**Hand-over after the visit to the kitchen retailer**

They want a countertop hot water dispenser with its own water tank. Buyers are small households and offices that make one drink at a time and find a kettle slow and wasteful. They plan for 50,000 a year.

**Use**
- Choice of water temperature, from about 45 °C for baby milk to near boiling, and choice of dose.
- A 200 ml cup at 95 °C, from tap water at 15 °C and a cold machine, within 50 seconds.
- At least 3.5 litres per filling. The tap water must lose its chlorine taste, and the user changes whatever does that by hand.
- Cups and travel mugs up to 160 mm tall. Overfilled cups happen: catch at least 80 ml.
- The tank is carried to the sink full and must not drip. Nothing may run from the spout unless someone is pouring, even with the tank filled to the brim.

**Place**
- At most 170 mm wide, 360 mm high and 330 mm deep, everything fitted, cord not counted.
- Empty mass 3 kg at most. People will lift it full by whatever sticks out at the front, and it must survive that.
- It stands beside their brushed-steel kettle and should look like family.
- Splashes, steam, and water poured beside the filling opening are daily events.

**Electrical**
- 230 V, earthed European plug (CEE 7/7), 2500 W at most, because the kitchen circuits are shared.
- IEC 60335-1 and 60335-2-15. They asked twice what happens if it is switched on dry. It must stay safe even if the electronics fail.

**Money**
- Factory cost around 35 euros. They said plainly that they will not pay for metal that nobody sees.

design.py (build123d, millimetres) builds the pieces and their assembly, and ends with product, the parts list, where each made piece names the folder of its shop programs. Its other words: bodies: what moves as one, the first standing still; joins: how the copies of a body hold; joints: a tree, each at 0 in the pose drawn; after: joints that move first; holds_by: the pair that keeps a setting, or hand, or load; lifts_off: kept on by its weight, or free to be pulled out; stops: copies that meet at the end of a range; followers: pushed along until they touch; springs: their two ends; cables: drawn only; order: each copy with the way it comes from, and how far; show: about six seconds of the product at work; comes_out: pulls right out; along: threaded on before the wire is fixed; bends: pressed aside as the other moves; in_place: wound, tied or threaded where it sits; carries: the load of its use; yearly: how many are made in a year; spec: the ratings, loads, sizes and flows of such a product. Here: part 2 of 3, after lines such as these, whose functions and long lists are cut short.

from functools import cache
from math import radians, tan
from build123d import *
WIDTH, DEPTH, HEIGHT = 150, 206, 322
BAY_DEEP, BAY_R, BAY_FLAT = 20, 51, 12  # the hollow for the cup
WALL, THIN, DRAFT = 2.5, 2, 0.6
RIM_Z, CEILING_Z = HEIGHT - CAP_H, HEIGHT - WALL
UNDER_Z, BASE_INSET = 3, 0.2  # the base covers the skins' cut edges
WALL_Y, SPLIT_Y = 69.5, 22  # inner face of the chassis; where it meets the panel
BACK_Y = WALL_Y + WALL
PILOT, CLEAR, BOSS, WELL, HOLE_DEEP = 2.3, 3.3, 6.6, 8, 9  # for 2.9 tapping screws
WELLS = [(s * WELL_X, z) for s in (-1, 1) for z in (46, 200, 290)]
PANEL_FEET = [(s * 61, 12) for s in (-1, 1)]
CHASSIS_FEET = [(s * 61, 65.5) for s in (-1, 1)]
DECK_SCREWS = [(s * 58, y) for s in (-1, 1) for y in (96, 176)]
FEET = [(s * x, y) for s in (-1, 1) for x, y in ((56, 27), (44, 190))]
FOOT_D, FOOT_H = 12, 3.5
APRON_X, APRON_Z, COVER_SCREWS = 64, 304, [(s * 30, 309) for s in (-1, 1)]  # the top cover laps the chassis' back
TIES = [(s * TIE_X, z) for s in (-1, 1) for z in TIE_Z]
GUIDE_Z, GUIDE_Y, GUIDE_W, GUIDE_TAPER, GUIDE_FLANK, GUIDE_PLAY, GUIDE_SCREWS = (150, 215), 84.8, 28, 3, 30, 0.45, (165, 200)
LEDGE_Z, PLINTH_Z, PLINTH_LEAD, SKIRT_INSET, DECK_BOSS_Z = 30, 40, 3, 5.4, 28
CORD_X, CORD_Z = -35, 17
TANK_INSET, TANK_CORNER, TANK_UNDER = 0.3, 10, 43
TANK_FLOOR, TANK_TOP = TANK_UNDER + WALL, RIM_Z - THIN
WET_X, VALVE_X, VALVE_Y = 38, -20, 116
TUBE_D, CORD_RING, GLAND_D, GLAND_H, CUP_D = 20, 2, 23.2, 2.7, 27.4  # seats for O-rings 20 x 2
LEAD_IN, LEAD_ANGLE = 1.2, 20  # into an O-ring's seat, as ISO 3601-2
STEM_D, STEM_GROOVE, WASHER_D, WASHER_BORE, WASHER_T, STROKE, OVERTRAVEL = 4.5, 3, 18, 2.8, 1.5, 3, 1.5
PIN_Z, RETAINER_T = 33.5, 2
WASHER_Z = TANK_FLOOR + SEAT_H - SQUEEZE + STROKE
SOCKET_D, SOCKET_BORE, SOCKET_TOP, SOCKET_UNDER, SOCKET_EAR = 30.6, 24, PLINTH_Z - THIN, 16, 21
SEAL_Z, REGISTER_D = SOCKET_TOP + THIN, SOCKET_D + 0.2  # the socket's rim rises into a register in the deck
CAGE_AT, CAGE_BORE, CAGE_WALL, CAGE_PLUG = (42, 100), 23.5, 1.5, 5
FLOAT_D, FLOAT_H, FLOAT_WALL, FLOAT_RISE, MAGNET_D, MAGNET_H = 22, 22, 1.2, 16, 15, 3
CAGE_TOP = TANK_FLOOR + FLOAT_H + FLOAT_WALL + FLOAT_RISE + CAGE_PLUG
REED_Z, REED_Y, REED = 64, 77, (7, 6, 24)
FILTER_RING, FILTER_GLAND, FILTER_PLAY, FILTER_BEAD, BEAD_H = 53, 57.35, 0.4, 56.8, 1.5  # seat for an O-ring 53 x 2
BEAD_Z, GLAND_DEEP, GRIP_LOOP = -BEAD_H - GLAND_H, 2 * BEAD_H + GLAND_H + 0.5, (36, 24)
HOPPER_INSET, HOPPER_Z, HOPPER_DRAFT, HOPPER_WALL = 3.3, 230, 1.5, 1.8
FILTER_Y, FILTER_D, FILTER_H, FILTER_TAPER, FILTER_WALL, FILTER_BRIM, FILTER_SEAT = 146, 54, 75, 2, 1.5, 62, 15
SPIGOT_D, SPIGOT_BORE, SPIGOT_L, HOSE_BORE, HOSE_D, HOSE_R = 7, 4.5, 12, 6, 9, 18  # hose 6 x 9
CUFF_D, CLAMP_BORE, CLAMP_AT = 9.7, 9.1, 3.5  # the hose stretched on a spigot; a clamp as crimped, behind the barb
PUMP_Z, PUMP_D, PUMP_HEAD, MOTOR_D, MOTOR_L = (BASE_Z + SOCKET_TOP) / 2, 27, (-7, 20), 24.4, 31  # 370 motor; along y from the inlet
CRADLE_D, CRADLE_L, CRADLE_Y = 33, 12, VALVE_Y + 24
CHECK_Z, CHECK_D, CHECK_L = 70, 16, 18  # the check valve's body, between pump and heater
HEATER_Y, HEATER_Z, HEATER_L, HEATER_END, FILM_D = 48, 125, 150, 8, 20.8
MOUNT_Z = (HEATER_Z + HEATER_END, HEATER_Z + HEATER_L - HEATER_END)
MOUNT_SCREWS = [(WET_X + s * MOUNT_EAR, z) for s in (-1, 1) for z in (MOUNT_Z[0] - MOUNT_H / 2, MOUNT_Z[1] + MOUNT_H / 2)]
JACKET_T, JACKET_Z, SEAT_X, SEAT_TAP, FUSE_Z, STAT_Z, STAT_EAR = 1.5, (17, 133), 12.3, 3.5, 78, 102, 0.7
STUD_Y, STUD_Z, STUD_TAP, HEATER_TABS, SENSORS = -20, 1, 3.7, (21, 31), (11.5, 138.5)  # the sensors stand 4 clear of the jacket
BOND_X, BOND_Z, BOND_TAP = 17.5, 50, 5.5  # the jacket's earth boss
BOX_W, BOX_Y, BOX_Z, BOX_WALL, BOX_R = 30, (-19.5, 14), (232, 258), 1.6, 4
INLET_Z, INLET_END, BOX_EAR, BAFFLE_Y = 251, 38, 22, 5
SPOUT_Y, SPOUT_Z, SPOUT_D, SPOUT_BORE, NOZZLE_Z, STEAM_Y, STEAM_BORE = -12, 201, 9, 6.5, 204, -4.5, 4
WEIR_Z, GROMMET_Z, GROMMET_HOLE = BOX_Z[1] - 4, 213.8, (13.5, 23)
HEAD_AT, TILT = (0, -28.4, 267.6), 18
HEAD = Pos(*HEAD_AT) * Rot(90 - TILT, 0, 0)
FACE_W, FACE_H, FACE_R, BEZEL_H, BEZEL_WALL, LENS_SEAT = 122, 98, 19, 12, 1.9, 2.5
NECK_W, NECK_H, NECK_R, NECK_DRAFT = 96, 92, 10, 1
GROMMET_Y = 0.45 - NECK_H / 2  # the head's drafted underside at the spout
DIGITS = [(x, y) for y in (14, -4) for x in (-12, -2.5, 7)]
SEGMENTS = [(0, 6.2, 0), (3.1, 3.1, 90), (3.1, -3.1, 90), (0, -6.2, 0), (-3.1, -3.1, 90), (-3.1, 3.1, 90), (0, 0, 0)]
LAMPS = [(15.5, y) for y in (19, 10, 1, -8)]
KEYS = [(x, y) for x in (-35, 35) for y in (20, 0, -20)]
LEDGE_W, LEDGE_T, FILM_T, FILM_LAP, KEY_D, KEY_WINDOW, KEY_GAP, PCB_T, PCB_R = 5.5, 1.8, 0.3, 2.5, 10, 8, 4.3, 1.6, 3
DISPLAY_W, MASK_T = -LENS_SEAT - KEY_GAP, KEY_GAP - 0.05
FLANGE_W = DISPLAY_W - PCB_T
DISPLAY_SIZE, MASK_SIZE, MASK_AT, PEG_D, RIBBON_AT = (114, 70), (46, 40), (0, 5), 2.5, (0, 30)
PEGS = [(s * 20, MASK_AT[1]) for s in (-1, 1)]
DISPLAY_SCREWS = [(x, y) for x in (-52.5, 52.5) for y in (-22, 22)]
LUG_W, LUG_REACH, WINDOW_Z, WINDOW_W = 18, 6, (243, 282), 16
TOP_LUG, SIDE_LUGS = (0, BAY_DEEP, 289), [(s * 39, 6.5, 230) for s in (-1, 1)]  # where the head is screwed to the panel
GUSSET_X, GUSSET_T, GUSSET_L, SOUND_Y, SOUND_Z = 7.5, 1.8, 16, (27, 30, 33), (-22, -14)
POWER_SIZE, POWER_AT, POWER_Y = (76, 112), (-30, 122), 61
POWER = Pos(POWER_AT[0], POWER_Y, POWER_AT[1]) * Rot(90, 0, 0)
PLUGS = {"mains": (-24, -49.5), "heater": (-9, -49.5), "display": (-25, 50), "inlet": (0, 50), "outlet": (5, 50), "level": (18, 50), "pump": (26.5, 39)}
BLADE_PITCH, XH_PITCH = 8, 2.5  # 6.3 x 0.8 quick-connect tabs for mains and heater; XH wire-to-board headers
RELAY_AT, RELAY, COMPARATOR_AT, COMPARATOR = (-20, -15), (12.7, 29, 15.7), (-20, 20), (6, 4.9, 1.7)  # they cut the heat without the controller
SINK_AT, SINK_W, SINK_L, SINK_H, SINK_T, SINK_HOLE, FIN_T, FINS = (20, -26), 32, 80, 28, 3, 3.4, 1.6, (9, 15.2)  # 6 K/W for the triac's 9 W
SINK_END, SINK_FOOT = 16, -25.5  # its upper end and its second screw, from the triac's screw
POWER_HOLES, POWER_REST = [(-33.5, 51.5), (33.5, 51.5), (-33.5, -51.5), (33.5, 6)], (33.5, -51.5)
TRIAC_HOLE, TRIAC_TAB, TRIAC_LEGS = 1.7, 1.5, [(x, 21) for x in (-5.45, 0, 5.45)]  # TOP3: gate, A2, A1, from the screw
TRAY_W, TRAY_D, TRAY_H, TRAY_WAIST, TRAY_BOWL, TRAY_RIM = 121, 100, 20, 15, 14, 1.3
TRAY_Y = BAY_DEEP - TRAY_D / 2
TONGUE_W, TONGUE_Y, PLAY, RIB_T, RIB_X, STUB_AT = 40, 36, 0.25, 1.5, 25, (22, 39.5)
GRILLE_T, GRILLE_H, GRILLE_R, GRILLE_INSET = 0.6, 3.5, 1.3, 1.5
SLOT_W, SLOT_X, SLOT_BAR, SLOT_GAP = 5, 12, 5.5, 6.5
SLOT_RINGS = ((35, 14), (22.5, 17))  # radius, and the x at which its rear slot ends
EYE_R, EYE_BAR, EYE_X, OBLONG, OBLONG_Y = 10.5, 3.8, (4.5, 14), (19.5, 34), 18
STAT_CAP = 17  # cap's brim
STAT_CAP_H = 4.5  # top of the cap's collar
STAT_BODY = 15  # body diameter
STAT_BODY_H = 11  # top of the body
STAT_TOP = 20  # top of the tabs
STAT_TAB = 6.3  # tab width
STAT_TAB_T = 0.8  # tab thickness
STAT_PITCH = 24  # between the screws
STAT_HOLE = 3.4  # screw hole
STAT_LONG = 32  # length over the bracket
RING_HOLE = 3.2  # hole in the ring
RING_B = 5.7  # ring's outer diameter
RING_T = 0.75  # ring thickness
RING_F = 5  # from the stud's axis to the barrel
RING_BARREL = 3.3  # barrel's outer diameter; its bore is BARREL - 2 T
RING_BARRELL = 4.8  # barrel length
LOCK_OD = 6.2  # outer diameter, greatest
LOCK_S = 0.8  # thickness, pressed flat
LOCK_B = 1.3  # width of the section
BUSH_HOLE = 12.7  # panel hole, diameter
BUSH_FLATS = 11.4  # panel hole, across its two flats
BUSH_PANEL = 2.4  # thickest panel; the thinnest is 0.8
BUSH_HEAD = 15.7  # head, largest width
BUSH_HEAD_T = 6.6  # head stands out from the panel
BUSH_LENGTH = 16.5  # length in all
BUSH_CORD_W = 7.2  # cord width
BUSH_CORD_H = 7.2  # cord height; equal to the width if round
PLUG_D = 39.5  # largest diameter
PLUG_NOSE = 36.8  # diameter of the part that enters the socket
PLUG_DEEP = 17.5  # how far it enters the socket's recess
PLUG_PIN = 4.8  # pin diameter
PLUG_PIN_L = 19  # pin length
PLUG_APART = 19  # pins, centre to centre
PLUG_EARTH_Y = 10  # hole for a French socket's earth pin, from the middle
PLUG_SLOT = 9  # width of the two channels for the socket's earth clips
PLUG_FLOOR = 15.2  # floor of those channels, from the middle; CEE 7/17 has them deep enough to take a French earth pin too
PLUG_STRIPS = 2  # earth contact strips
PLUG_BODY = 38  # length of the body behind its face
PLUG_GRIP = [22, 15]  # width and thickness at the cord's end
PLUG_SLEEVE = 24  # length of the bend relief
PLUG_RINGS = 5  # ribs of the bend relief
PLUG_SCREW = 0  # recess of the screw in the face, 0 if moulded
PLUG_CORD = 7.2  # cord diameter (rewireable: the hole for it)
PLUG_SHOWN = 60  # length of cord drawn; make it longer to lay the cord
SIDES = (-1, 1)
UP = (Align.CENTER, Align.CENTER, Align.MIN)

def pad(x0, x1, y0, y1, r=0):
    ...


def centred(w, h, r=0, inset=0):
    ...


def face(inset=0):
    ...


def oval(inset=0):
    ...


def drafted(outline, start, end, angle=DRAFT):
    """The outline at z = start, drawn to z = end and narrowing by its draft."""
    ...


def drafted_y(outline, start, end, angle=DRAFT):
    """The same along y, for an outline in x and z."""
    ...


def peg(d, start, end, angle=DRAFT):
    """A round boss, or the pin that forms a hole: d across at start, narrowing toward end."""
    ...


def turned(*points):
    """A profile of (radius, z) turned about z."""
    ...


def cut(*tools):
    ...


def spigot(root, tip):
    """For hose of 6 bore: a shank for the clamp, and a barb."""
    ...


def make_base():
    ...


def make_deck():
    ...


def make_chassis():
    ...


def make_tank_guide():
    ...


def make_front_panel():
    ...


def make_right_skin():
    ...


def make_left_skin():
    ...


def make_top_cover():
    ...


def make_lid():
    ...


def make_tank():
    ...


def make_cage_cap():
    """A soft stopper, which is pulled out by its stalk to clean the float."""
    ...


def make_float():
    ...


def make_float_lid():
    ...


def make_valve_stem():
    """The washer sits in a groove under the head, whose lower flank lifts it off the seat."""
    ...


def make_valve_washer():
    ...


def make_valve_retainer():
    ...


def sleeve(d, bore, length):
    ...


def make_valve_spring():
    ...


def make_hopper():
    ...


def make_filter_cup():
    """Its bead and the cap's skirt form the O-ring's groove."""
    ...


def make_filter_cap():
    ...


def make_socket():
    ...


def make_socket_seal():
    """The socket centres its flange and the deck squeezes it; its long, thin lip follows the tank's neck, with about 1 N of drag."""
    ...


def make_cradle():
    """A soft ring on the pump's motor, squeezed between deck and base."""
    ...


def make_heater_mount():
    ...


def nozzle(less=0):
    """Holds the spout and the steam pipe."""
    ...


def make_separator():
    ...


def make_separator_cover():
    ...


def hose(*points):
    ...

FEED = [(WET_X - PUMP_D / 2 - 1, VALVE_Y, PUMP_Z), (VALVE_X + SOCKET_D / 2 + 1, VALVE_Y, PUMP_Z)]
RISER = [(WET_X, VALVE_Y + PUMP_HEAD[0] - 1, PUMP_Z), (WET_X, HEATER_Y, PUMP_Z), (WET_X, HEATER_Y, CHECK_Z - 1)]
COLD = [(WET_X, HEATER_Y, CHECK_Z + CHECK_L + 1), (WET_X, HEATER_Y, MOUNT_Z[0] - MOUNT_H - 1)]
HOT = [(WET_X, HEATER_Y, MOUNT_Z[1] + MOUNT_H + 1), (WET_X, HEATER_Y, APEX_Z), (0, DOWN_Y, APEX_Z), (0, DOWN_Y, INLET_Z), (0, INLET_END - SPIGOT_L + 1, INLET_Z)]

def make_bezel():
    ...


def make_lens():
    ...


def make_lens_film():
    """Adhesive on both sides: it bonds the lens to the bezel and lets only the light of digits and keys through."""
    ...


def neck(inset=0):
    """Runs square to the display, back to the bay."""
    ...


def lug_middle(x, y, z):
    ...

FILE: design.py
def lug(x, y, z, thick=WALL):
    """A plate that runs from the head's nearest wall to just past its screw, and lies on the panel at y."""
    at = lug_middle(x, y, z)
    if x:
        s = x / abs(x)
        outline = pad(x - s * LUG_REACH, s * (NECK_W / 2 - 1.6), at.Y - LUG_W / 2, at.Y + LUG_W / 2)
    else:
        outline = pad(-LUG_W / 2, LUG_W / 2, at.Y - LUG_REACH, NECK_H / 2 - 1.4)
    plate = HEAD.inverse() * drafted_y(pad(-WIDTH, WIDTH, 150, HEIGHT), y - WALL, y - WALL + thick, 0)
    return plate & drafted(outline, -20, -80, 0)

def make_head():
    with BuildPart() as head:
        add(neck())
        add(drafted(face(BEZEL_WALL + 0.2), FLANGE_W - THIN, FLANGE_W, 0))
        cut(drafted(centred(NECK_W, NECK_H, NECK_R, THIN), FLANGE_W, -80, NECK_DRAFT))
        for seat in (TOP_LUG, *SIDE_LUGS):  # the side walls carry the head when the product is lifted by it
            add(lug(*seat))
            cut(peg(CLEAR + 0.7, lug_middle(*seat) + (0, 0, 4), lug_middle(*seat) - (0, 0, 4), 0))
        at, wall = lug_middle(*TOP_LUG), NECK_H / 2 - 1.6
        root = at.Z + (wall - at.Y) * tan(radians(TILT))
        with BuildSketch(Plane.YZ):  # the top lug's gussets
            Polygon((at.Y - 1, at.Z), (wall, root), (wall, root + GUSSET_L), align=None)
        gusset = extrude(amount=2 * GUSSET_X, both=True, mode=Mode.PRIVATE)
        for s in SIDES:
            add(gusset & drafted(Pos(s * GUSSET_X, 0) * centred(GUSSET_T, NECK_H), root - 4, root + GUSSET_L + 1))
        for x, y in DISPLAY_SCREWS:
            add(peg(BOSS - 0.4, (x, y, FLANGE_W - THIN), (x, y, FLANGE_W - HOLE_DEEP - 1.2)))
            cut(peg(PILOT, (x, y, FLANGE_W), (x, y, FLANGE_W - HOLE_DEEP), 0.5))
        cut(spout_hole(), *sound_slots())
    return head.part


def sound_slots():  # beside the buzzer
    return [drafted(pad(NECK_W / 2 - 3, NECK_W, y - 0.75, y + 0.75), *SOUND_Z, 0) for y in SOUND_Y]


def spout_plan(more=0):
    at, (w, h) = (HEAD.inverse() * Pos(0, (SPOUT_Y + STEAM_Y) / 2, GROMMET_Z)).position, GROMMET_HOLE
    return Pos(0, at.Z) * centred(w, h, w / 2 - 0.5, -more)


def spout_hole():
    return drafted_y(spout_plan(), -NECK_H / 2 - 30, -NECK_H / 2 + 3, 0)


def make_spout_grommet():
    """Closes the head round the nozzle, so that no steam rises to the display."""
    with BuildPart() as grommet:
        add(drafted_y(spout_plan(2.5), GROMMET_Y - 1.5, GROMMET_Y, 0))
        add(drafted_y(spout_plan(0.1), GROMMET_Y, GROMMET_Y + THIN, 0))
        add(drafted_y(spout_plan(0.8), GROMMET_Y + THIN, GROMMET_Y + THIN + 1.2, 35))
        cut(HEAD.inverse() * nozzle(0.2))
    return grommet.part


def make_light_mask():
    with BuildSketch() as windows:
        with Locations(*DIGITS):
            for x, y, turn in SEGMENTS:
                with Locations((x, y)):
                    RectangleRounded(4, 1.6, 0.5, rotation=turn)
        with Locations(*LAMPS):
            RectangleRounded(3.5, 3.5, 0.5)
    with BuildPart() as mask:
        add(drafted(Pos(*MASK_AT) * centred(*MASK_SIZE, 2), MASK_T, 0, 1))
        cut(drafted(windows.sketch, MASK_T, 0, 1))
        add([peg(PEG_D - 0.2, (x, y, 0), (x, y, -PCB_T - 0.5)) for x, y in PEGS])
    return mask.part


def bare_board(size, holes):
    with BuildPart() as board:
        with BuildSketch():
            RectangleRounded(*size, PCB_R)
            for x, y, d in holes:
                with Locations((x, y)):
                    Circle(d / 2, mode=Mode.SUBTRACT)
        extrude(amount=PCB_T)
    return board.part


DISPLAY_DRILLS = [(*at, 3.2) for at in DISPLAY_SCREWS] + [(*at, PEG_D) for at in PEGS]
POWER_DRILLS = [(*at, 3.2) for at in (*POWER_HOLES, SINK_AT, (SINK_AT[0], SINK_AT[1] + SINK_FOOT))]


def make_display_board():
    return bare_board(DISPLAY_SIZE, DISPLAY_DRILLS)


def make_power_board():
    return bare_board(POWER_SIZE, POWER_DRILLS + [(SINK_AT[0] + x, SINK_AT[1] + y, TRIAC_HOLE) for x, y in TRIAC_LEGS])


def sink_section():
    """Half the heat sink's outline, mirrored: a floor with two fins a side."""
    inner, outer = FINS
    half = [(SINK_W / 2, 0), (SINK_W / 2, SINK_H), (outer - FIN_T / 2, SINK_H), (outer - FIN_T / 2, SINK_T), (inner + FIN_T / 2, SINK_T),
            (inner + FIN_T / 2, SINK_H), (inner - FIN_T / 2, SINK_H), (inner - FIN_T / 2, SINK_T)]
    return half + [(-x, z) for x, z in reversed(half)]


def make_heat_sink():
    with BuildPart() as sink:
        with BuildSketch(Plane.XZ.offset(-SINK_END)):
            Polygon(*sink_section(), align=None)
        extrude(amount=SINK_L, dir=(0, -1, 0))
        with Locations((0, 0), (0, SINK_FOOT)):
            Hole(SINK_HOLE / 2)
    return sink.part


# Tray
def tray_bowl(inset=0, top=TRAY_WAIST):
    with BuildPart() as bowl:
        add(drafted(oval(inset), top, inset, 1))
        fillet(bowl.edges().group_by(Axis.Z)[0], TRAY_BOWL - inset)
    return bowl.part


def make_tray():
    seat = TRAY_H - GRILLE_H - 0.4
    with BuildPart() as tray:
        add(tray_bowl())
        add(drafted(oval(), TRAY_WAIST, TRAY_H, 1))
        fillet(tray.edges().group_by(Axis.Z)[-1], 0.5)
        add(drafted(pad(-TONGUE_W / 2, TONGUE_W / 2, TRAY_D / 2 - 10, TONGUE_Y - TRAY_Y, 4), TRAY_WAIST, TRAY_WAIST - WALL, 0))
        cut(tray_bowl(WALL, seat), drafted(oval(TRAY_RIM), TRAY_H, seat, 1))
        ribs = [pad(-RIB_X, RIB_X, -RIB_T, 0)] + [Pos(s * STUB_AT[0], t * STUB_AT[1]) * centred(RIB_T, 4) for s in SIDES for t in SIDES]
        add([drafted(rib, WALL, TRAY_H - GRILLE_T) for rib in ribs])  # the grille lies on them
    return tray.part


def grille_body(inset=0):
    with BuildPart() as body:
        add(drafted(oval(GRILLE_INSET + inset), 0, GRILLE_H - inset, 0))
        fillet(body.edges().group_by(Axis.Z)[-1], GRILLE_R + GRILLE_T - inset)
    return body.part


@cache
def grille_holes():
    with BuildSketch() as holes:
        for r, end in SLOT_RINGS:
            x = SLOT_X + (r**2 - SLOT_BAR**2) ** 0.5
            rear = (end, (r**2 - (end - SLOT_X) ** 2) ** 0.5)
            with BuildLine(mode=Mode.PRIVATE) as behind:
                RadiusArc((x, SLOT_BAR), rear, -r)
            with BuildLine(mode=Mode.PRIVATE) as ahead:
                RadiusArc((x, -SLOT_BAR), (SLOT_X, -r), r)
                Line((SLOT_X, -r), (SLOT_GAP, -r))
            SlotArc(behind.wire(), SLOT_W)
            SlotArc(ahead.wire(), SLOT_W)
        for s, x in zip(SIDES, EYE_X):
            with BuildSketch() as eye:
                SlotCenterToCenter(2 * SLOT_X, 2 * EYE_R)
                add(pad(x, TRAY_W, s * EYE_BAR, s * TRAY_D), mode=Mode.INTERSECT)
                fillet(eye.vertices().filter_by(lambda v: abs(v.X - SLOT_X) > 0.1), 2)
        mirror(about=Plane.YZ)
        with Locations((0, OBLONG_Y)):
            SlotOverall(OBLONG[1], OBLONG[0], rotation=90)
    return holes.sketch


def make_grille():
    with BuildPart() as grille:
        add(grille_body())
        cut(grille_body(GRILLE_T), drafted(grille_holes(), 0, GRILLE_H, 0))
    return grille.part


# Bought parts
def pan_screw(d, length, head, point):
    return turned((0, -length), (point, -length), (d / 2, 1.6 * (d / 2 - point) + 0.1 - length), (d / 2, 0), (head / 2, 0), (head / 2, 1.2), (1.7, 2.4), (0, 2.4))


def make_nut():  # ISO 4032 M3
    with BuildPart() as nut:
        with BuildSketch():
            RegularPolygon(5.5 / 2, 6, major_radius=False)
            Circle(3 / 2, mode=Mode.SUBTRACT)
        extrude(amount=2.4)
    return nut.part


def make_clamp():
    with BuildPart() as clamp:
        Cylinder(CLAMP_BORE / 2 + 0.5, 5)
        with Locations((CLAMP_BORE / 2 + 1, 0)):
            Box(2.5, 3, 5)
        Hole(CLAMP_BORE / 2)
    return clamp.part

def make_carbon_fill():
    """It fills the cup from wall to wall, so that no water passes it by."""
    with BuildPart() as fill:
        add(peg(FILTER_D - 2 * FILTER_WALL - 0.2, (0, 0, -WALL), (0, 0, FILTER_WALL - FILTER_H), FILTER_TAPER))
        add(peg(FILTER_D - 6, (0, 0, -WALL), (0, 0, 0), 0))
    return fill.part


def make_pump():
    """The motor points to +y, the outlet to -y, the inlet to -x; its own valves stop back flow when the tank is off."""
    front, back = PUMP_HEAD
    ports = [(0, front - SPIGOT_L, 0), (-PUMP_D / 2 - SPIGOT_L, 0, 0)]
    with BuildPart() as pump:
        add(peg(PUMP_D, (0, front, 0), (0, back, 0), 0))
        add(peg(MOTOR_D, (0, back, 0), (0, back + MOTOR_L, 0), 0))
        add([spigot((0, 0, 0), end) for end in ports])
        cut(peg(PUMP_D - 7, (0, -4, 0), (0, 4, 0), 0), *[peg(SPIGOT_BORE, (0, 0, 0), end, 0) for end in ports])
    return pump.part


def make_check_valve():
    """Water passes upward. Its spring keeps it shut up to 35 mbar; a brim-full tank siphons with 6 mbar."""
    with BuildPart() as valve:
        Cylinder(CHECK_D / 2, CHECK_L, align=UP)
        add([spigot((0, 0, z), (0, 0, z + s * SPIGOT_L)) for z, s in zip((0, CHECK_L), SIDES)])
        Hole(SPIGOT_BORE / 2)
    return valve.part


STAT_SCREWS = [(s * STAT_PITCH / 2, z) for z in (FUSE_Z, STAT_Z) for s in SIDES]


def make_heater_tube():
    with BuildPart() as tube:
        Cylinder(TUBE_D / 2, HEATER_L, align=UP)
        for z, s in ((HEATER_END, 1), (HEATER_L - HEATER_END, -1)):  # locating plates, whose steps close the O-rings' seats
            add(peg(CUP_D, (0, 0, z), (0, 0, z + s), 0))
            add(peg(GLAND_D - 0.4, (0, 0, z), (0, 0, z - s * LEAD_IN), 0))
        add(drafted(pad(-4, 4, STUD_Y, -TUBE_D / 2), HEATER_END, HEATER_END + 1, 0))  # the earth lug, at the cold end
        add(drafted(pad(-4, 4, STUD_Y, STUD_Y + 1), STUD_Z - 4, HEATER_END, 0))
        add(peg(5, (0, STUD_Y, STUD_Z), (0, STUD_Y + STUD_TAP, STUD_Z), 0))
        Hole(TUBE_D / 2 - 0.5)
        cut(peg(3, (0, STUD_Y, STUD_Z), (0, STUD_Y + STUD_TAP, STUD_Z), 0))
    return tube.part


def make_heater_film():
    return Pos(0, 0, HEATER_END + 1) * sleeve(FILM_D, TUBE_D, HEATER_L - 2 * HEATER_END - 2)


def make_heater_jacket():
    """Aluminium, tight on the glaze over the whole heating track: it slows a dry run and takes its heat straight to the cut-outs.
    It is earthed at a boss of its own, and the cut-outs' brackets with it."""
    low, top = JACKET_Z
    with BuildPart() as jacket:
        add(peg(FILM_D + 2 * JACKET_T, (0, 0, low), (0, 0, top), 0))
        for z in (FUSE_Z, STAT_Z):
            add(drafted(pad(-SEAT_X, 1 - SEAT_X, -STAT_LONG / 2, STAT_LONG / 2), z - 9, z + 9, 0))
            add(drafted(pad(-SEAT_X, 0, -6, 6), z - 9, z + 9, 0))
        for y, z in STAT_SCREWS:
            add(peg(5, (-SEAT_X, y, z), (SEAT_TAP - SEAT_X, y, z), 0))
            cut(peg(3, (-SEAT_X, y, z), (SEAT_TAP - SEAT_X, y, z), 0))
        add(peg(6, (0, 0, BOND_Z), (BOND_X, 0, BOND_Z), 0))
        cut(peg(3, (BOND_X, 0, BOND_Z), (BOND_X - BOND_TAP, 0, BOND_Z), 0))
        cut(peg(FILM_D, (0, 0, low), (0, 0, top), 0), drafted(pad(-7, 7, -FILM_D, 0), low, HEATER_TABS[1] + 4, 0))  # clear of the tabs
    return jacket.part


def make_triac():  # TOP3 with an insulated tab, on its back; z = 0 on the board. Its legs are 14.4 long, of which it needs 13.8
    with BuildPart() as triac:
        add(drafted(pad(-7.6, 7.6, -4.6, SINK_END), SINK_T, SINK_T + TRIAC_TAB, 0))
        add(drafted(pad(-7.6, 7.6, 3.8, SINK_END), SINK_T, SINK_T + 4.5, 0))
        Hole(4.1 / 2)
        for x, y in TRIAC_LEGS:
            add(drafted(pad(x - 0.65, x + 0.65, SINK_END, y + 0.3), SINK_T + 2.8, SINK_T + 3.4, 0))
            add(drafted(pad(x - 0.65, x + 0.65, y - 0.3, y + 0.3), -PCB_T - 1.2, SINK_T + 2.8, 0))
    return triac.part


def make_stat_body():
    with BuildPart() as body:
        with Locations((0, 0, 0.6)):
            Cylinder(STAT_BODY / 2 - 0.5, STAT_BODY_H - 0.6, align=(Align.CENTER, Align.CENTER, Align.MIN))
        with Locations((0, 0, STAT_CAP_H)):
            Cylinder(STAT_BODY / 2, STAT_BODY_H - STAT_CAP_H, align=(Align.CENTER, Align.CENTER, Align.MIN))
        fillet(body.edges().group_by(Axis.Z)[-1], 0.4)
        with Locations((0, 0, STAT_BODY_H)):
            Box(1.6, STAT_BODY - 2, 3, align=(Align.CENTER, Align.CENTER, Align.CENTER))  # the rib between the tabs
    return body.part


def make_stat_cap():
    with BuildPart() as cap:
        Cylinder(STAT_CAP / 2, 1.5, align=(Align.CENTER, Align.CENTER, Align.MIN))
        fillet(cap.edges().group_by(Axis.Z)[0], 0.5)
        Cylinder(STAT_BODY / 2 - 0.1, STAT_CAP_H, align=(Align.CENTER, Align.CENTER, Align.MIN))  # the collar, crimped on the body
        with Locations((0, 0, 0.6)):
            Cylinder(STAT_BODY / 2 - 0.5, STAT_CAP_H, align=(Align.CENTER, Align.CENTER, Align.MIN), mode=Mode.SUBTRACT)
    return cap.part


def make_stat_bracket():
    a, b, c = STAT_CAP / 2 + 0.1, STAT_CAP / 2 + 0.3, STAT_LONG / 2
    with BuildPart() as bracket:
        with BuildSketch(Plane.XZ):  # seen from the side: the ring lies on the brim, the ears step down to the surface
            with BuildLine():
                Polyline((-c, 0.1), (-b, 0.1), (-a, 1.5), (a, 1.5), (b, 0.1), (c, 0.1), (c, 0.7), (b + 0.45, 0.7), (a + 0.45, 2.1), (-a - 0.45, 2.1), (-b - 0.45, 0.7), (-c, 0.7), close=True)
            make_face()
        extrude(amount=15, both=True)
        with BuildSketch():
            with BuildSketch(mode=Mode.PRIVATE) as rounds:
                Circle(STAT_CAP / 2 + 1.6)
                with Locations((-STAT_PITCH / 2, 0), (STAT_PITCH / 2, 0)):
                    Circle((STAT_LONG - STAT_PITCH) / 2)
            make_hull(rounds.sketch.edges())
            Circle(STAT_BODY / 2 + 0.1, mode=Mode.SUBTRACT)
            with Locations((-STAT_PITCH / 2, 0), (STAT_PITCH / 2, 0)):
                Circle(STAT_HOLE / 2, mode=Mode.SUBTRACT)
        extrude(amount=5, mode=Mode.INTERSECT)
    return bracket.part


def make_stat_tabs():
    with BuildPart() as tabs:
        for s in (-1, 1):
            with Locations((s * 3.9, 0, STAT_BODY_H + STAT_TAB_T / 2)):
                Box(5, STAT_TAB, STAT_TAB_T)
            with Locations((s * 3.4, 0, STAT_BODY_H)):
                Cylinder(1.5, 1.5, align=(Align.CENTER, Align.CENTER, Align.MIN))  # rivet
            with Locations((s * (6.4 - STAT_TAB_T / 2), 0, STAT_BODY_H)):
                Box(STAT_TAB_T, STAT_TAB, STAT_TOP - STAT_BODY_H, align=(Align.CENTER, Align.CENTER, Align.MIN))
            with Locations(Location((s * 6, 0, STAT_TOP - 4), (0, 90, 0))):
                Cylinder(0.9, 3, mode=Mode.SUBTRACT)  # the receptacle snaps in this hole
        chamfer(tabs.edges().group_by(Axis.Z)[-1].filter_by(Axis.X), 1)
    return tabs.part


def make_ring_terminal():
    with BuildPart() as terminal:
        with BuildSketch():
            Circle(RING_B / 2)
            with Locations((RING_F / 2 - 0.1, 0)):
                Rectangle(RING_F - 0.2, 0.85 * RING_BARREL)  # the neck, which runs into the barrel
            Circle(RING_HOLE / 2, mode=Mode.SUBTRACT)
        extrude(amount=RING_T)
        with BuildSketch(Plane.YZ.offset(RING_F - 0.8)):
            with Locations((0, RING_BARREL / 2)):
                Circle(RING_BARREL / 2)
                Circle(RING_BARREL / 2 - RING_T, mode=Mode.SUBTRACT)
        extrude(amount=RING_BARRELL)
    return terminal.part


def make_lock_washer():
    with BuildPart() as washer:
        Cylinder(LOCK_OD / 2, LOCK_S, align=(Align.CENTER, Align.CENTER, Align.MIN))
        Cylinder(LOCK_OD / 2 - LOCK_B, 3 * LOCK_S, mode=Mode.SUBTRACT)
        with Locations(Location((LOCK_OD / 2, 0, LOCK_S / 2), (30, 0, 0))):  # the slanting split
            Box(LOCK_OD / 2, 0.12 * LOCK_B + 0.1, 4 * LOCK_S, mode=Mode.SUBTRACT)
    return washer.part


def make_bush_bushing():
    tail, corner = BUSH_LENGTH - BUSH_HEAD_T, min(BUSH_CORD_W, BUSH_CORD_H) / 2 - 0.01
    with BuildPart() as bushing:
        Cylinder(BUSH_HOLE / 2 - 0.1, BUSH_PANEL + 0.1, align=(Align.CENTER, Align.CENTER, Align.MAX))
        with Locations((0, 0, -tail)):
            Cone(BUSH_HOLE / 2 - 0.9, BUSH_HOLE / 2 + 0.5, tail - BUSH_PANEL - 0.1, align=(Align.CENTER, Align.CENTER, Align.MIN))  # snaps behind the panel
        Box(2 * BUSH_HOLE, BUSH_FLATS - 0.2, 2 * BUSH_LENGTH, mode=Mode.INTERSECT)
        with BuildSketch():
            Circle(BUSH_HEAD / 2)
            Rectangle(BUSH_HEAD, BUSH_FLATS + 2.4, mode=Mode.INTERSECT)
        extrude(amount=BUSH_HEAD_T)
        fillet(bushing.faces().sort_by(Axis.Z)[-1].edges(), 0.8)
        with BuildSketch(Plane.XY.offset(-tail)):
            RectangleRounded(BUSH_CORD_W, BUSH_CORD_H, corner)
        extrude(amount=BUSH_LENGTH, mode=Mode.SUBTRACT)
        for y, z in ((0.5, -tail), (-0.5, -0.35 * tail), (0.5, 0.4 * BUSH_HEAD_T)):
            with BuildSketch(Plane.XY.offset(z)):
                with Locations((0, y)):
                    RectangleRounded(BUSH_CORD_W, BUSH_CORD_H, corner)
            extrude(amount=0.4 * tail, mode=Mode.SUBTRACT)  # what stays between are the ridges that bend and grip the cord
        with Locations((0, 0, -tail)):
            Box(2 * BUSH_HOLE, 0.3, tail, align=(Align.CENTER, Align.CENTER, Align.MIN), mode=Mode.SUBTRACT)  # split between the halves
        with Locations((0, 0, 0)):
            Box(BUSH_HEAD, 0.3, BUSH_HEAD_T, align=(Align.MAX, Align.CENTER, Align.MIN), mode=Mode.SUBTRACT)  # the other side of the head is the hinge
    return bushing.part


def make_plug_plug():
    top = PLUG_BODY + PLUG_SLEEVE
    with BuildPart() as plug:
        with BuildSketch():
            Circle(PLUG_NOSE / 2)
            with Locations((-PLUG_NOSE / 2, 0), (PLUG_NOSE / 2, 0)):
                Rectangle(5, 5.4, mode=Mode.SUBTRACT)  # grooves for the socket's guide ribs
            with Locations((0, PLUG_FLOOR + 10), (0, -PLUG_FLOOR - 10)):
                Rectangle(PLUG_SLOT, 20, mode=Mode.SUBTRACT)  # channels for its earth clips
        extrude(amount=PLUG_DEEP)
        with Locations((0, PLUG_EARTH_Y, 8)):
            Cylinder(2.6, 16, mode=Mode.SUBTRACT)  # takes a French socket's earth pin
        with Locations((0, 0, PLUG_DEEP + 2)):
            Cylinder(PLUG_D / 2, 4)
        with BuildSketch(Plane.XY.offset(PLUG_DEEP + 4)):
            Circle(PLUG_D / 2)
        with BuildSketch(Plane.XY.offset(PLUG_BODY)):
            RectangleRounded(*PLUG_GRIP, 6)
        loft()
        with Locations((0, 0, PLUG_BODY + PLUG_SLEEVE / 2)):
            Cylinder(PLUG_CORD / 2 + 1, PLUG_SLEEVE)
        for k in range(PLUG_RINGS):
            with Locations((0, 0, PLUG_BODY + (k + 0.5) * PLUG_SLEEVE / PLUG_RINGS)):
                Cylinder(PLUG_CORD / 2 + 3 - 0.3 * k, 0.6 * PLUG_SLEEVE / PLUG_RINGS)
        with Locations((0, 0, top - 6)):
            Cylinder(PLUG_CORD / 2, 12, mode=Mode.SUBTRACT)
        if PLUG_SHOWN:
            with Locations((0, 0, top - 12)):
                Cylinder(PLUG_CORD / 2, PLUG_SHOWN + 12, align=(Align.CENTER, Align.CENTER, Align.MIN))
        if PLUG_SCREW:
            with Locations((0, 0, 1.5)):
                Cylinder(PLUG_SCREW / 2, 3, mode=Mode.SUBTRACT)
            with Locations((0, 0, 2.2)):
                Cylinder(PLUG_SCREW / 2 - 0.5, 2)
            with Locations((0, 0, 1.5)):
                Box(PLUG_SCREW - 1, 1, 0.8, mode=Mode.SUBTRACT)
    return plug.part


def make_plug_contacts():
    with BuildPart() as contacts:
        with Locations((-PLUG_APART / 2, 0, -PLUG_PIN_L / 2), (PLUG_APART / 2, 0, -PLUG_PIN_L / 2)):
            Cylinder(PLUG_PIN / 2, PLUG_PIN_L)
        fillet(contacts.edges().group_by(Axis.Z)[0], PLUG_PIN * 0.35)
        for side in (-1, 1)[:PLUG_STRIPS]:  # earth strips, in the channels
            with Locations((0, side * (PLUG_FLOOR + 0.4), PLUG_DEEP / 2 + 0.5)):
                Box(5, 0.8, PLUG_DEEP - 1)
    return contacts.part


# Places
def facing(at, way, x_dir=None):
    return Plane(at, x_dir=x_dir, z_dir=way).location


def on_hose(run, end, ear):
    """A clamp near one end of a hose; its ear points to where the pincers come from."""
    at, toward = (Vector(p) for p in (run[-2:][::-1] if end else run[:2]))
    way = (toward - at).normalized()
    return facing(at + way * CLAMP_AT, way, ear)


FRONT, BACK, ABOVE, BELOW, LEFT, RIGHT = (0, -1, 0), (0, 1, 0), (0, 0, 1), (0, 0, -1), (-1, 0, 0), (1, 0, 0)
CLAMPS = [(FEED, 0, BELOW), (FEED, 1, BELOW), (RISER, 0, BELOW), (RISER, 1, FRONT), (HOT, 0, RIGHT), (HOT, 1, LEFT), (COLD, 0, FRONT), (COLD, 1, FRONT)]
HEATER, VALVE, TRAY = Pos(WET_X, HEATER_Y, HEATER_Z), Pos(VALVE_X, VALVE_Y, 0) * Rot(0, 0, 90), Pos(0, TRAY_Y, 0)
FLOAT, FILTER = Pos(*CAGE_AT, TANK_FLOOR), Pos(0, FILTER_Y, HOPPER_Z + HOPPER_WALL)
SINK = POWER * Pos(*SINK_AT, PCB_T)
MOUNTS = [Pos(WET_X, HEATER_Y, z) * Rot(0, turn, 0) for z, turn in zip(MOUNT_Z, (0, 180))]
STAT, FUSE = [HEATER * facing((-SEAT_X, 0, z), LEFT, BACK) for z in (STAT_Z, FUSE_Z)]
STUD = HEATER * facing((0, STUD_Y, STUD_Z), FRONT, BELOW)
JACKET_STUD = HEATER * facing((BOND_X, 0, BOND_Z), RIGHT, FRONT)
# the cord's earth core; the skins' two leads; both ends of the jacket's lead
TERMINALS = [STUD * Pos(0, 0, n * RING_T) * Rot(0, 0, turn) for n, turn in enumerate((0, -90, 90))] + [JACKET_STUD]
EARTH_SCREWS = [at * Pos(0, 0, RING_T) for at in TERMINALS[-2:]]
BUSH = Pos(CORD_X, DEPTH - 0.85, CORD_Z) * Rot(-90, 0, 0)
PLUG = Pos(CORD_X, DEPTH + 170, PLUG_D / 2) * Rot(90, 0, 0)
SCREWS = {
    "mounts": [facing((x, HEATER_Y - WALL / 2, z), FRONT) for x, z in MOUNT_SCREWS],
    "guide": [facing((0, WALL_Y, z), FRONT) for z in GUIDE_SCREWS],
    "ties": [facing((x, WALL_Y, z), FRONT) for x, z in TIES],
    "cover": [facing((x, BACK_Y + WALL - 0.05, z), BACK) for x, z in COVER_SCREWS],
    "power": [POWER * Pos(x, y, PCB_T) for x, y in POWER_HOLES],
    "panel": [facing((x, SPLIT_Y + WALL, z), BACK) for x, z in WELLS],
    "head": [facing((x, y - WALL, z), FRONT) for x, y, z in (TOP_LUG, *SIDE_LUGS)],
    "separator": [facing((s * BOX_EAR, BOX_Y[1] - WALL + 0.05, INLET_Z), FRONT) for s in SIDES],
    "display": [HEAD * Pos(x, y, DISPLAY_W) for x, y in DISPLAY_SCREWS],
    "socket": [VALVE * Pos(s * SOCKET_EAR, 0, PLINTH_Z) for s in SIDES],
    "base": [facing((x, y, UNDER_Z), BELOW) for x, y in PANEL_FEET + CHASSIS_FEET] + [facing((x, y, DECK_BOSS_Z - WALL), BELOW) for x, y in DECK_SCREWS],
}

if __name__ == "__main__":
    screw, short_screw, clamp, mount = pan_screw(2.9, 9.5, 5.5, 0.3), pan_screw(3, 4, 5.6, 1.15), make_clamp(), make_heater_mount()
    ring, key = Torus((TUBE_D + CORD_RING) / 2, CORD_RING / 2), sleeve(KEY_D, KEY_D - 0.8, KEY_GAP)
    cap, bracket, switch, tabs = make_stat_cap(), make_stat_bracket(), make_stat_body(), make_stat_tabs()
    foot, tab, sensor = peg(FOOT_D, (0, 0, 0), (0, 0, -FOOT_H), 13), Box(6.3, 9, 0.8), Box(4, 2, 3)
    terminal, lock, nut, long_screw = make_ring_terminal(), make_lock_washer(), make_nut(), pan_screw(3, 10, 5.6, 1.15)
    assembly = Compound(children=[
        make_base(),  # Base-1
        make_deck(),  # Deck-1
        make_chassis(),  # Chassis-1
        make_tank_guide(),  # Tank guide-1
        make_front_panel(),  # Front panel-1
        make_left_skin(),  # Left skin-1
        make_right_skin(),  # Right skin-1
        make_top_cover(),  # Top cover-1
        HEAD * make_head(),  # Head-1
        HEAD * make_spout_grommet(),  # Spout grommet-1
        HEAD * make_bezel(),  # Bezel-1
        HEAD * make_lens_film(),  # Lens film-1
        HEAD * make_lens(),  # Lens-1
        HEAD * Pos(0, 0, FLANGE_W) * make_display_board(),  # Display board-1
        HEAD * Pos(0, 0, DISPLAY_W) * make_light_mask(),  # Light mask-1

        *[HEAD * Pos(x, y, DISPLAY_W) * key for x, y in KEYS],  # Touch spring
        TRAY * make_tray(),  # Tray-1
        TRAY * Pos(0, 0, TRAY_H - GRILLE_H) * make_grille(),  # Grille-1
        make_tank(),  # Tank-1
        make_hopper(),  # Hopper-1
        make_lid(),  # Lid-1
        FILTER * Pos(0, 0, BEAD_Z + GLAND_H / 2) * Torus((FILTER_RING + CORD_RING) / 2, CORD_RING / 2),  # Filter seal-1
        FILTER * make_filter_cup(),  # Filter cup-1
        FILTER * make_filter_cap(),  # Filter cap-1
        FILTER * make_carbon_fill(),  # Carbon fill-1
        FLOAT * make_float(),  # Float-1
        FLOAT * Pos(0, 0, FLOAT_H) * make_float_lid(),  # Float lid-1
        FLOAT * Pos(0, 0, FLOAT_WALL) * Cylinder(MAGNET_D / 2, MAGNET_H, align=UP),  # Magnet-1
        Pos(*CAGE_AT, CAGE_TOP) * make_cage_cap(),  # Cage cap-1
        Pos(CAGE_AT[0], REED_Y - REED[1] / 2, REED_Z) * Box(*REED),  # Reed switch-1
        VALVE * Pos(0, 0, PIN_Z) * make_valve_stem(),  # Valve stem-1
        VALVE * Pos(0, 0, WASHER_Z) * make_valve_washer(),  # Valve washer-1
        VALVE * Pos(0, 0, PIN_Z) * make_valve_retainer(),  # Valve retainer-1
        VALVE * Pos(0, 0, PIN_Z + RETAINER_T) * make_valve_spring(),  # Valve spring-1
        VALVE * make_socket(),  # Socket-1
        VALVE * Pos(0, 0, SEAL_Z) * make_socket_seal(),  # Socket seal-1
        *[at * Pos(0, 0, -LEAD_IN - GLAND_H / 2) * ring for at in MOUNTS],  # O-ring
        Pos(WET_X, VALVE_Y, PUMP_Z) * make_pump(),  # Pump-1
        facing((WET_X, CRADLE_Y, PUMP_Z), BACK) * make_cradle(),  # Cradle-1
        HEATER * make_heater_tube(),  # Heater tube-1
        HEATER * make_heater_film(),  # Heater film-1
        HEATER * make_heater_jacket(),  # Heater jacket-1
        *[HEATER * Pos(0, -TUBE_D / 2 - 4.9, z) * tab for z in HEATER_TABS],  # Heater tab
        *[HEATER * Pos(TUBE_D / 2 + 1.4, 0, z) * Rot(0, 0, 90) * sensor for z in SENSORS],  # Heater sensor
        *[at * mount for at in MOUNTS],  # Heater mount
        STAT * cap,  # Thermostat cap-1
        STAT * bracket,  # Thermostat bracket-1
        STAT * switch,  # Thermostat body-1
        STAT * tabs,  # Thermostat tabs-1
        FUSE * cap,  # Thermal fuse cap-1
        FUSE * bracket,  # Thermal fuse bracket-1
        FUSE * switch,  # Thermal fuse body-1
        FUSE * tabs,  # Thermal fuse tabs-1
        *[HEATER * facing((-SEAT_X - STAT_EAR, y, z), LEFT) * short_screw for y, z in STAT_SCREWS],  # Cut-out screw
        *[at * terminal for at in TERMINALS],  # Earth terminal
        *[at * lock for at in EARTH_SCREWS],  # Earth washer
        *[at * Pos(0, 0, LOCK_S) * pan_screw(3, 6, 5.6, 1.15) for at in EARTH_SCREWS],  # Earth screw
        make_separator(),  # Separator-1
        Pos(0, 0, BOX_Z[1]) * make_separator_cover(),  # Separator cover-1
        hose(*FEED),  # Feed hose-1
        hose(*RISER),  # Riser hose-1
        Pos(WET_X, HEATER_Y, CHECK_Z) * make_check_valve(),  # Check valve-1
        hose(*COLD),  # Cold hose-1
        hose(*HOT),  # Hot hose-1
        *[on_hose(*at) * clamp for at in CLAMPS],  # Hose clamp
        POWER * make_power_board(),  # Power board-1
        POWER * Pos(*RELAY_AT, PCB_T) * Box(*RELAY, align=UP),  # Relay-1
        POWER * Pos(*COMPARATOR_AT, PCB_T) * Box(*COMPARATOR, align=UP),  # Comparator-1
        SINK * make_heat_sink(),  # Heat sink-1
        SINK * make_triac(),  # Triac-1
        SINK * Pos(0, 0, SINK_T + TRIAC_TAB) * long_screw,  # Triac screw-1
        SINK * Pos(0, SINK_FOOT, SINK_T) * long_screw,  # Sink screw-1
        *[SINK * Pos(0, y, -PCB_T - LOCK_S) * lock for y in (0, SINK_FOOT)],  # Triac washer
        *[SINK * Pos(0, y, -PCB_T - LOCK_S - 2.4) * nut for y in (0, SINK_FOOT)],  # Triac nut
        BUSH * make_bush_bushing(),  # Cord bushing-1
        PLUG * make_plug_plug(),  # Plug-1
        PLUG * make_plug_contacts(),  # Plug contacts-1
        *[Pos(x, y, FOOT_H) * foot for x, y in FEET],  # Foot
        *[at * screw for places in SCREWS.values() for at in places],  # Screw
    ])


def made(name, material, finish, **more):
    return {name: {"folder": name.lower().replace(" ", "_"), "material": material, "finish": finish, **more}}


def bought(name, sold_as, material, finish, grams, **more):
    return {name: {"bought": sold_as, "material": material, "finish": finish, "grams": grams, **more}}


def copies(name, count, first=1):
    return [f"{name}-{n}" for n in range(first, first + count)]


def put(names, way, travel=30):
    return {"put": [f"{names}-1"] if isinstance(names, str) else names, "from": list(way), "travel": travel}


def screws(group, way):
    groups = list(SCREWS)
    before = sum(len(SCREWS[g]) for g in groups[:groups.index(group)])
    return put(copies("Screw", len(SCREWS[group]), before + 1), way, 12)


def spot(place, x=0, y=0, z=0):
    return list((place * Pos(x, y, z)).position)


def pin(plug, n):
    """Pin n of a header, or tab n of a pair, on the power board."""
    x, y = PLUGS[plug]
    return spot(POWER, x + n * (BLADE_PITCH if plug in ("mains", "heater") else XH_PITCH), y, PCB_T)


def wire(d, colour, *points, sheath="plastic"):
    """A cable through the points; it runs along each point's neighbours."""
    at = [Vector(p) for p in points]
    ways = [(at[min(n + 1, len(at) - 1)] - at[max(n - 1, 0)]).normalized() for n in range(len(at))]
    return {"d": d, "finish": f"{colour} {sheath}", "through": [["frame", list(p), list(way)] for p, way in zip(at, ways)]}


def lead(d, colour, plug, n, *points, sheath="plastic"):
    """A wire that rises from a header's pin and runs on through the points."""
    x, y, z = pin(plug, n)
    return wire(d, colour, (x, y, z), (x, y - 12, z), (x, y - 24, z), *points, sheath=sheath)


MATT, GLOSS, WHITE = "#2b2b2c plastic", "#08080a plastic", "white plastic"
HEATER_UNIT = "thick-film flow heater 230 V 2200 W, tube 20 x 150, with aluminium jacket, earth points on tube and jacket, inlet and outlet NTC on one four-way plug"
THERMOSTAT, THERMAL_FUSE = "ceramic bimetal disc thermostat, 170 C, opens when hot, 250 V 16 A", "one-shot disc thermal fuse, 220 C, 250 V 16 A"
MAINS_PLUG, HOSE = "European mains plug CEE 7/7, 16 A, 1.5 m cord 3 x 1 mm2", "food-grade silicone hose 6 x 9"
TERMINAL = "crimp ring terminal M3, bare, 0.5-1.5 mm2"
LOCK_WASHER = "spring lock washer M3, DIN 127 B, 3.1 x 6.2 x 0.8"
CORD_END = (CORD_X, 50, CORD_Z)
RING_END, BOND_END, *JACKET_ENDS = [spot(at, RING_F + RING_BARRELL - 1, 0, RING_BARREL / 2) for at in TERMINALS]
OUT = HEAD.z_axis.direction

product = {
    "name": "Instant hot water dispenser",
    "yearly": 50000,
    "pieces": {
        **made("Base", "ABS V0", MATT), **made("Deck", "ABS V0", MATT), **made("Chassis", "ABS V0", MATT), **made("Tank guide", "ABS", MATT),
        **made("Front panel", "ABS V0", GLOSS), **made("Top cover", "ABS V0", MATT),
        **made("Left skin", "stainless steel 304", "brushed stainless steel"), **made("Right skin", "stainless steel 304", "brushed stainless steel"),
        **made("Head", "ABS", GLOSS), **made("Bezel", "ABS", "chrome"), **made("Light mask", "ABS", GLOSS),
        **made("Lens", "acrylic", "#18181c smoked clear"), **made("Lens film", "PET", GLOSS),
        **made("Display board", "FR4", "black plastic"), **made("Power board", "FR4", "green plastic"), **made("Heat sink", "aluminium 6063-T6", "black anodised aluminium"),
        **made("Tray", "ABS", MATT), **made("Grille", "stainless steel 304", "polished stainless steel"),
        **made("Tank", "SAN", "clear"), **made("Cage cap", "silicone", "white rubber"), **made("Hopper", "PP", WHITE), **made("Lid", "ABS", MATT),
        **made("Filter cup", "PP", WHITE), **made("Filter cap", "PP", WHITE), **made("Float", "PP", WHITE), **made("Float lid", "PP", WHITE),
        **made("Valve stem", "acetal (POM)", WHITE), **made("Valve retainer", "acetal (POM)", WHITE),
        **made("Valve washer", "silicone", "white rubber"), **made("Valve spring", "stainless steel 304", "stainless steel"),
        **made("Socket", "PP", WHITE), **made("Cradle", "silicone", "grey rubber"), **made("Heater mount", "PPS-GF40", "brown plastic"),
        **made("Separator", "PP", WHITE), **made("Separator cover", "PP", WHITE),
        **made("Socket seal", "silicone", "white rubber"), **made("Spout grommet", "silicone", "black rubber"),
        **bought("Carbon fill", "activated carbon and resin granules in a mesh bag", "activated carbon", "black plastic", 80),
        **bought("Reed switch", "reed switch, normally open, 10-15 AT, in a flat housing 24 x 7 x 6, two leads", "ABS", "black plastic", 2),
        **bought("Pump", "food-grade self-priming diaphragm water pump 12 V 3 W, 370 motor, 1.3 L/min, 0.5 bar", "PP", "white plastic", 65),
        **bought("Check valve", "food-grade in-line check valve, spring-loaded, opens at 35 mbar, barbs for 6 mm hose", "PP", "white plastic", 4),
        **bought("Heater tube", HEATER_UNIT, "stainless steel 304", "stainless steel", 45,
                 threads=[{"male": False, "d": 3, "pitch": 0.5, "from": [0, STUD_Y, STUD_Z], "to": [0, STUD_Y + STUD_TAP, STUD_Z]}]),
        **bought("Heater jacket", HEATER_UNIT, "aluminium", "aluminium", 36,
                 threads=[{"male": False, "d": 3, "pitch": 0.5, "from": [-SEAT_X, y, z], "to": [SEAT_TAP - SEAT_X, y, z]} for y, z in STAT_SCREWS]
                 + [{"male": False, "d": 3, "pitch": 0.5, "from": [BOND_X, 0, BOND_Z], "to": [BOND_X - BOND_TAP, 0, BOND_Z]}]),
        **bought("Heater film", HEATER_UNIT, "glass enamel", "#1d4f6e paint", 6),
        **bought("Heater tab", HEATER_UNIT, "tinned brass", "tin", 0.4),
        **bought("Heater sensor", HEATER_UNIT, "ceramic", "black plastic", 0.1),
        **bought("Thermostat cap", THERMOSTAT, "aluminium", "aluminium", 0.8),
        **bought("Thermostat bracket", THERMOSTAT, "zinc steel", "zinc steel", 1.5),
        **bought("Thermostat body", THERMOSTAT, "ceramic", WHITE, 4),
        **bought("Thermostat tabs", THERMOSTAT, "tinned brass", "tin", 1.4),
        **bought("Thermal fuse cap", THERMAL_FUSE, "aluminium", "aluminium", 0.8),
        **bought("Thermal fuse bracket", THERMAL_FUSE, "zinc steel", "zinc steel", 1.5),
        **bought("Thermal fuse body", THERMAL_FUSE, "ceramic", WHITE, 4),
        **bought("Thermal fuse tabs", THERMAL_FUSE, "tinned brass", "tin", 1.4),
        **bought("Earth terminal", TERMINAL, "copper, tinned", "tin", 0.42),
        **bought("Earth washer", LOCK_WASHER, "zinc steel", "zinc steel", 0.1),
        **bought("Triac washer", LOCK_WASHER, "zinc steel", "zinc steel", 0.1),
        **bought("Feed hose", HOSE, "silicone", "white rubber", 2, flexible=True, tube=HOSE_D),
        **bought("Riser hose", HOSE, "silicone", "white rubber", 5, flexible=True, tube=HOSE_D),
        **bought("Cold hose", HOSE, "silicone", "white rubber", 2, flexible=True, tube=HOSE_D),
        **bought("Hot hose", HOSE, "silicone", "white rubber", 7, flexible=True, tube=HOSE_D),
        **bought("Hose clamp", "one-ear hose clamp 8.8-10.5 mm", "stainless steel 304", "stainless steel", 1),
        **bought("Touch spring", "capacitive touch spring 10 x 6, pressed to 4.3", "spring steel", "nickel", 0.2),
        **bought("Triac", "triac BTA26-600B, insulated TOP3, on thermal paste", "epoxy and tinned copper", "black plastic", 4.5),
        **bought("Relay", "power relay, 12 V coil, one normally open contact, 250 V 16 A, 29 x 12.7 x 15.7", "pa6", "black plastic", 13),
        **bought("Comparator", "dual comparator LM393, SO-8", "epoxy and tinned copper", "black plastic", 0.1),
        **bought("Cord bushing", "strain relief bushing, hole 12.7 x 11.4, round cord 7.2", "pa6", "black plastic", 1.6),
        **bought("Plug", MAINS_PLUG, "pvc", "black plastic", 150),
        **bought("Plug contacts", MAINS_PLUG, "brass, nickel plated", "nickel", 7),
        "O-ring": {"bought": "ORING 20x2", "material": "silicone", "finish": "white rubber"},
        "Filter seal": {"bought": "ORING 53x2", "material": "silicone", "finish": "white rubber"},
        "Magnet": {"bought": "MAGNET 15x3"},
        "Foot": {"bought": "FOOT 12x3.5"},
        "Screw": {"bought": "TAPPING 2.9x9.5", "material": "stainless steel 304", "finish": "stainless steel"},
        "Sink screw": {"bought": "ISO7045 M3x10"},
        "Cut-out screw": {"bought": "ISO7045 M3x4"},
        "Earth screw": {"bought": "ISO7045 M3x6"},
        "Triac screw": {"bought": "ISO7045 M3x10"},
        "Triac nut": {"bought": "ISO4032 M3"},
    },
    "bodies": {
        "frame": ["Base-1"],
        "tank": ["Tank-1", "Cage cap-1"],
        "hopper": ["Hopper-1"],
        "filter": ["Filter cup-1", "Filter cap-1", "Carbon fill-1", "Filter seal-1"],
        "lid": ["Lid-1"],
        "valve": ["Valve stem-1", "Valve washer-1", "Valve retainer-1"],
        "float": ["Float-1", "Float lid-1", "Magnet-1"],
        "tray": ["Tray-1", "Grille-1"],
    },
    "joins": [
        ["Top cover-1", "Front panel-1", "snap"], ["Bezel-1", "Head-1", "snap"], ["Cord bushing-1", "Deck-1", "snap"], ["Spout grommet-1", "Head-1", "snap"],
        ["Lens-1", "Lens film-1", "glue"], ["Lens film-1", "Bezel-1", "glue"],
        ["Reed switch-1", "Chassis-1", "glue"], *[[foot, "Base-1", "glue"] for foot in copies("Foot", len(FEET))],
        # the skins need no join: their edges hook in the panel's grooves and round the chassis' ribs, between base and top cover
        ["Separator cover-1", "Separator-1", "weld"], ["Filter cap-1", "Filter cup-1", "weld"], ["Float lid-1", "Float-1", "weld"],  # all welds are ultrasonic shear joints
        ["Valve retainer-1", "Valve stem-1", "weld"],
        ["Grille-1", "Tray-1", "rests"],
        ["Carbon fill-1", "Filter cup-1", "rests"],  # granules, packed under the cap
        ["Triac-1", "Power board-1", "solder"], ["Relay-1", "Power board-1", "solder"], ["Comparator-1", "Power board-1", "solder"], *[[key, "Display board-1", "solder"] for key in copies("Touch spring", len(KEYS))],
        # silicone that is stretched over its seat stands as pressed
        ["Valve washer-1", "Valve stem-1", "press"], ["Filter seal-1", "Filter cup-1", "press"], ["Pump-1", "Cradle-1", "press"], ["Cage cap-1", "Tank-1", "press"],
        *[[f"{run} hose-1", part, "press"] for run, ends in (("Feed", ("Pump-1", "Socket-1")), ("Riser", ("Pump-1", "Check valve-1")),
                                                           ("Cold", ("Check valve-1", "Heater mount-1")), ("Hot", ("Heater mount-2", "Separator-1"))) for part in ends],
        *[[clamp, f"{run} hose-1", "crimp"] for clamp, run in zip(copies("Hose clamp", len(CLAMPS)), ("Feed", "Feed", "Riser", "Riser", "Hot", "Hot", "Cold", "Cold"))],
    ],
    "joints": [
        {"name": "tank", "type": "slide", "on": "frame", "moves": "tank", "at": [VALVE_X, VALVE_Y, LEDGE_Z], "axis": ABOVE, "range": [0, RIM_Z - LEDGE_Z], "comes_out": True},
        {"name": "hopper", "type": "slide", "on": "tank", "moves": "hopper", "at": [0, FILTER_Y, TANK_TOP], "axis": ABOVE, "range": [0, RIM_Z - HOPPER_Z + FILTER_H], "lifts_off": True, "comes_out": True},
        {"name": "lid", "type": "slide", "on": "hopper", "moves": "lid", "at": [0, FILTER_Y, RIM_Z], "axis": ABOVE, "range": [0, 40], "lifts_off": True, "comes_out": True},
        {"name": "filter", "type": "slide", "on": "hopper", "moves": "filter", "at": [0, FILTER_Y, HOPPER_Z], "axis": ABOVE, "range": [0, FILTER_H + 5], "after": {"lid": 40},
         "comes_out": True, "holds_by": "hand"},  # by hand on its way out; seated, its O-ring holds it and lets it turn
        {"name": "valve", "type": "slide", "on": "tank", "moves": "valve", "at": [VALVE_X, VALVE_Y, TANK_UNDER], "axis": ABOVE, "range": [-STROKE, OVERTRAVEL]},
        # water lifts the float, and at the top its magnet closes the reed switch
        {"name": "float", "type": "slide", "on": "tank", "moves": "float", "at": [*CAGE_AT, TANK_FLOOR], "axis": ABOVE, "range": [0, FLOAT_RISE], "holds_by": "load"},
        {"name": "tray", "type": "slide", "on": "frame", "moves": "tray", "at": [0, BAY_DEEP, TRAY_WAIST], "axis": FRONT, "range": [0, 50], "comes_out": True},
    ],
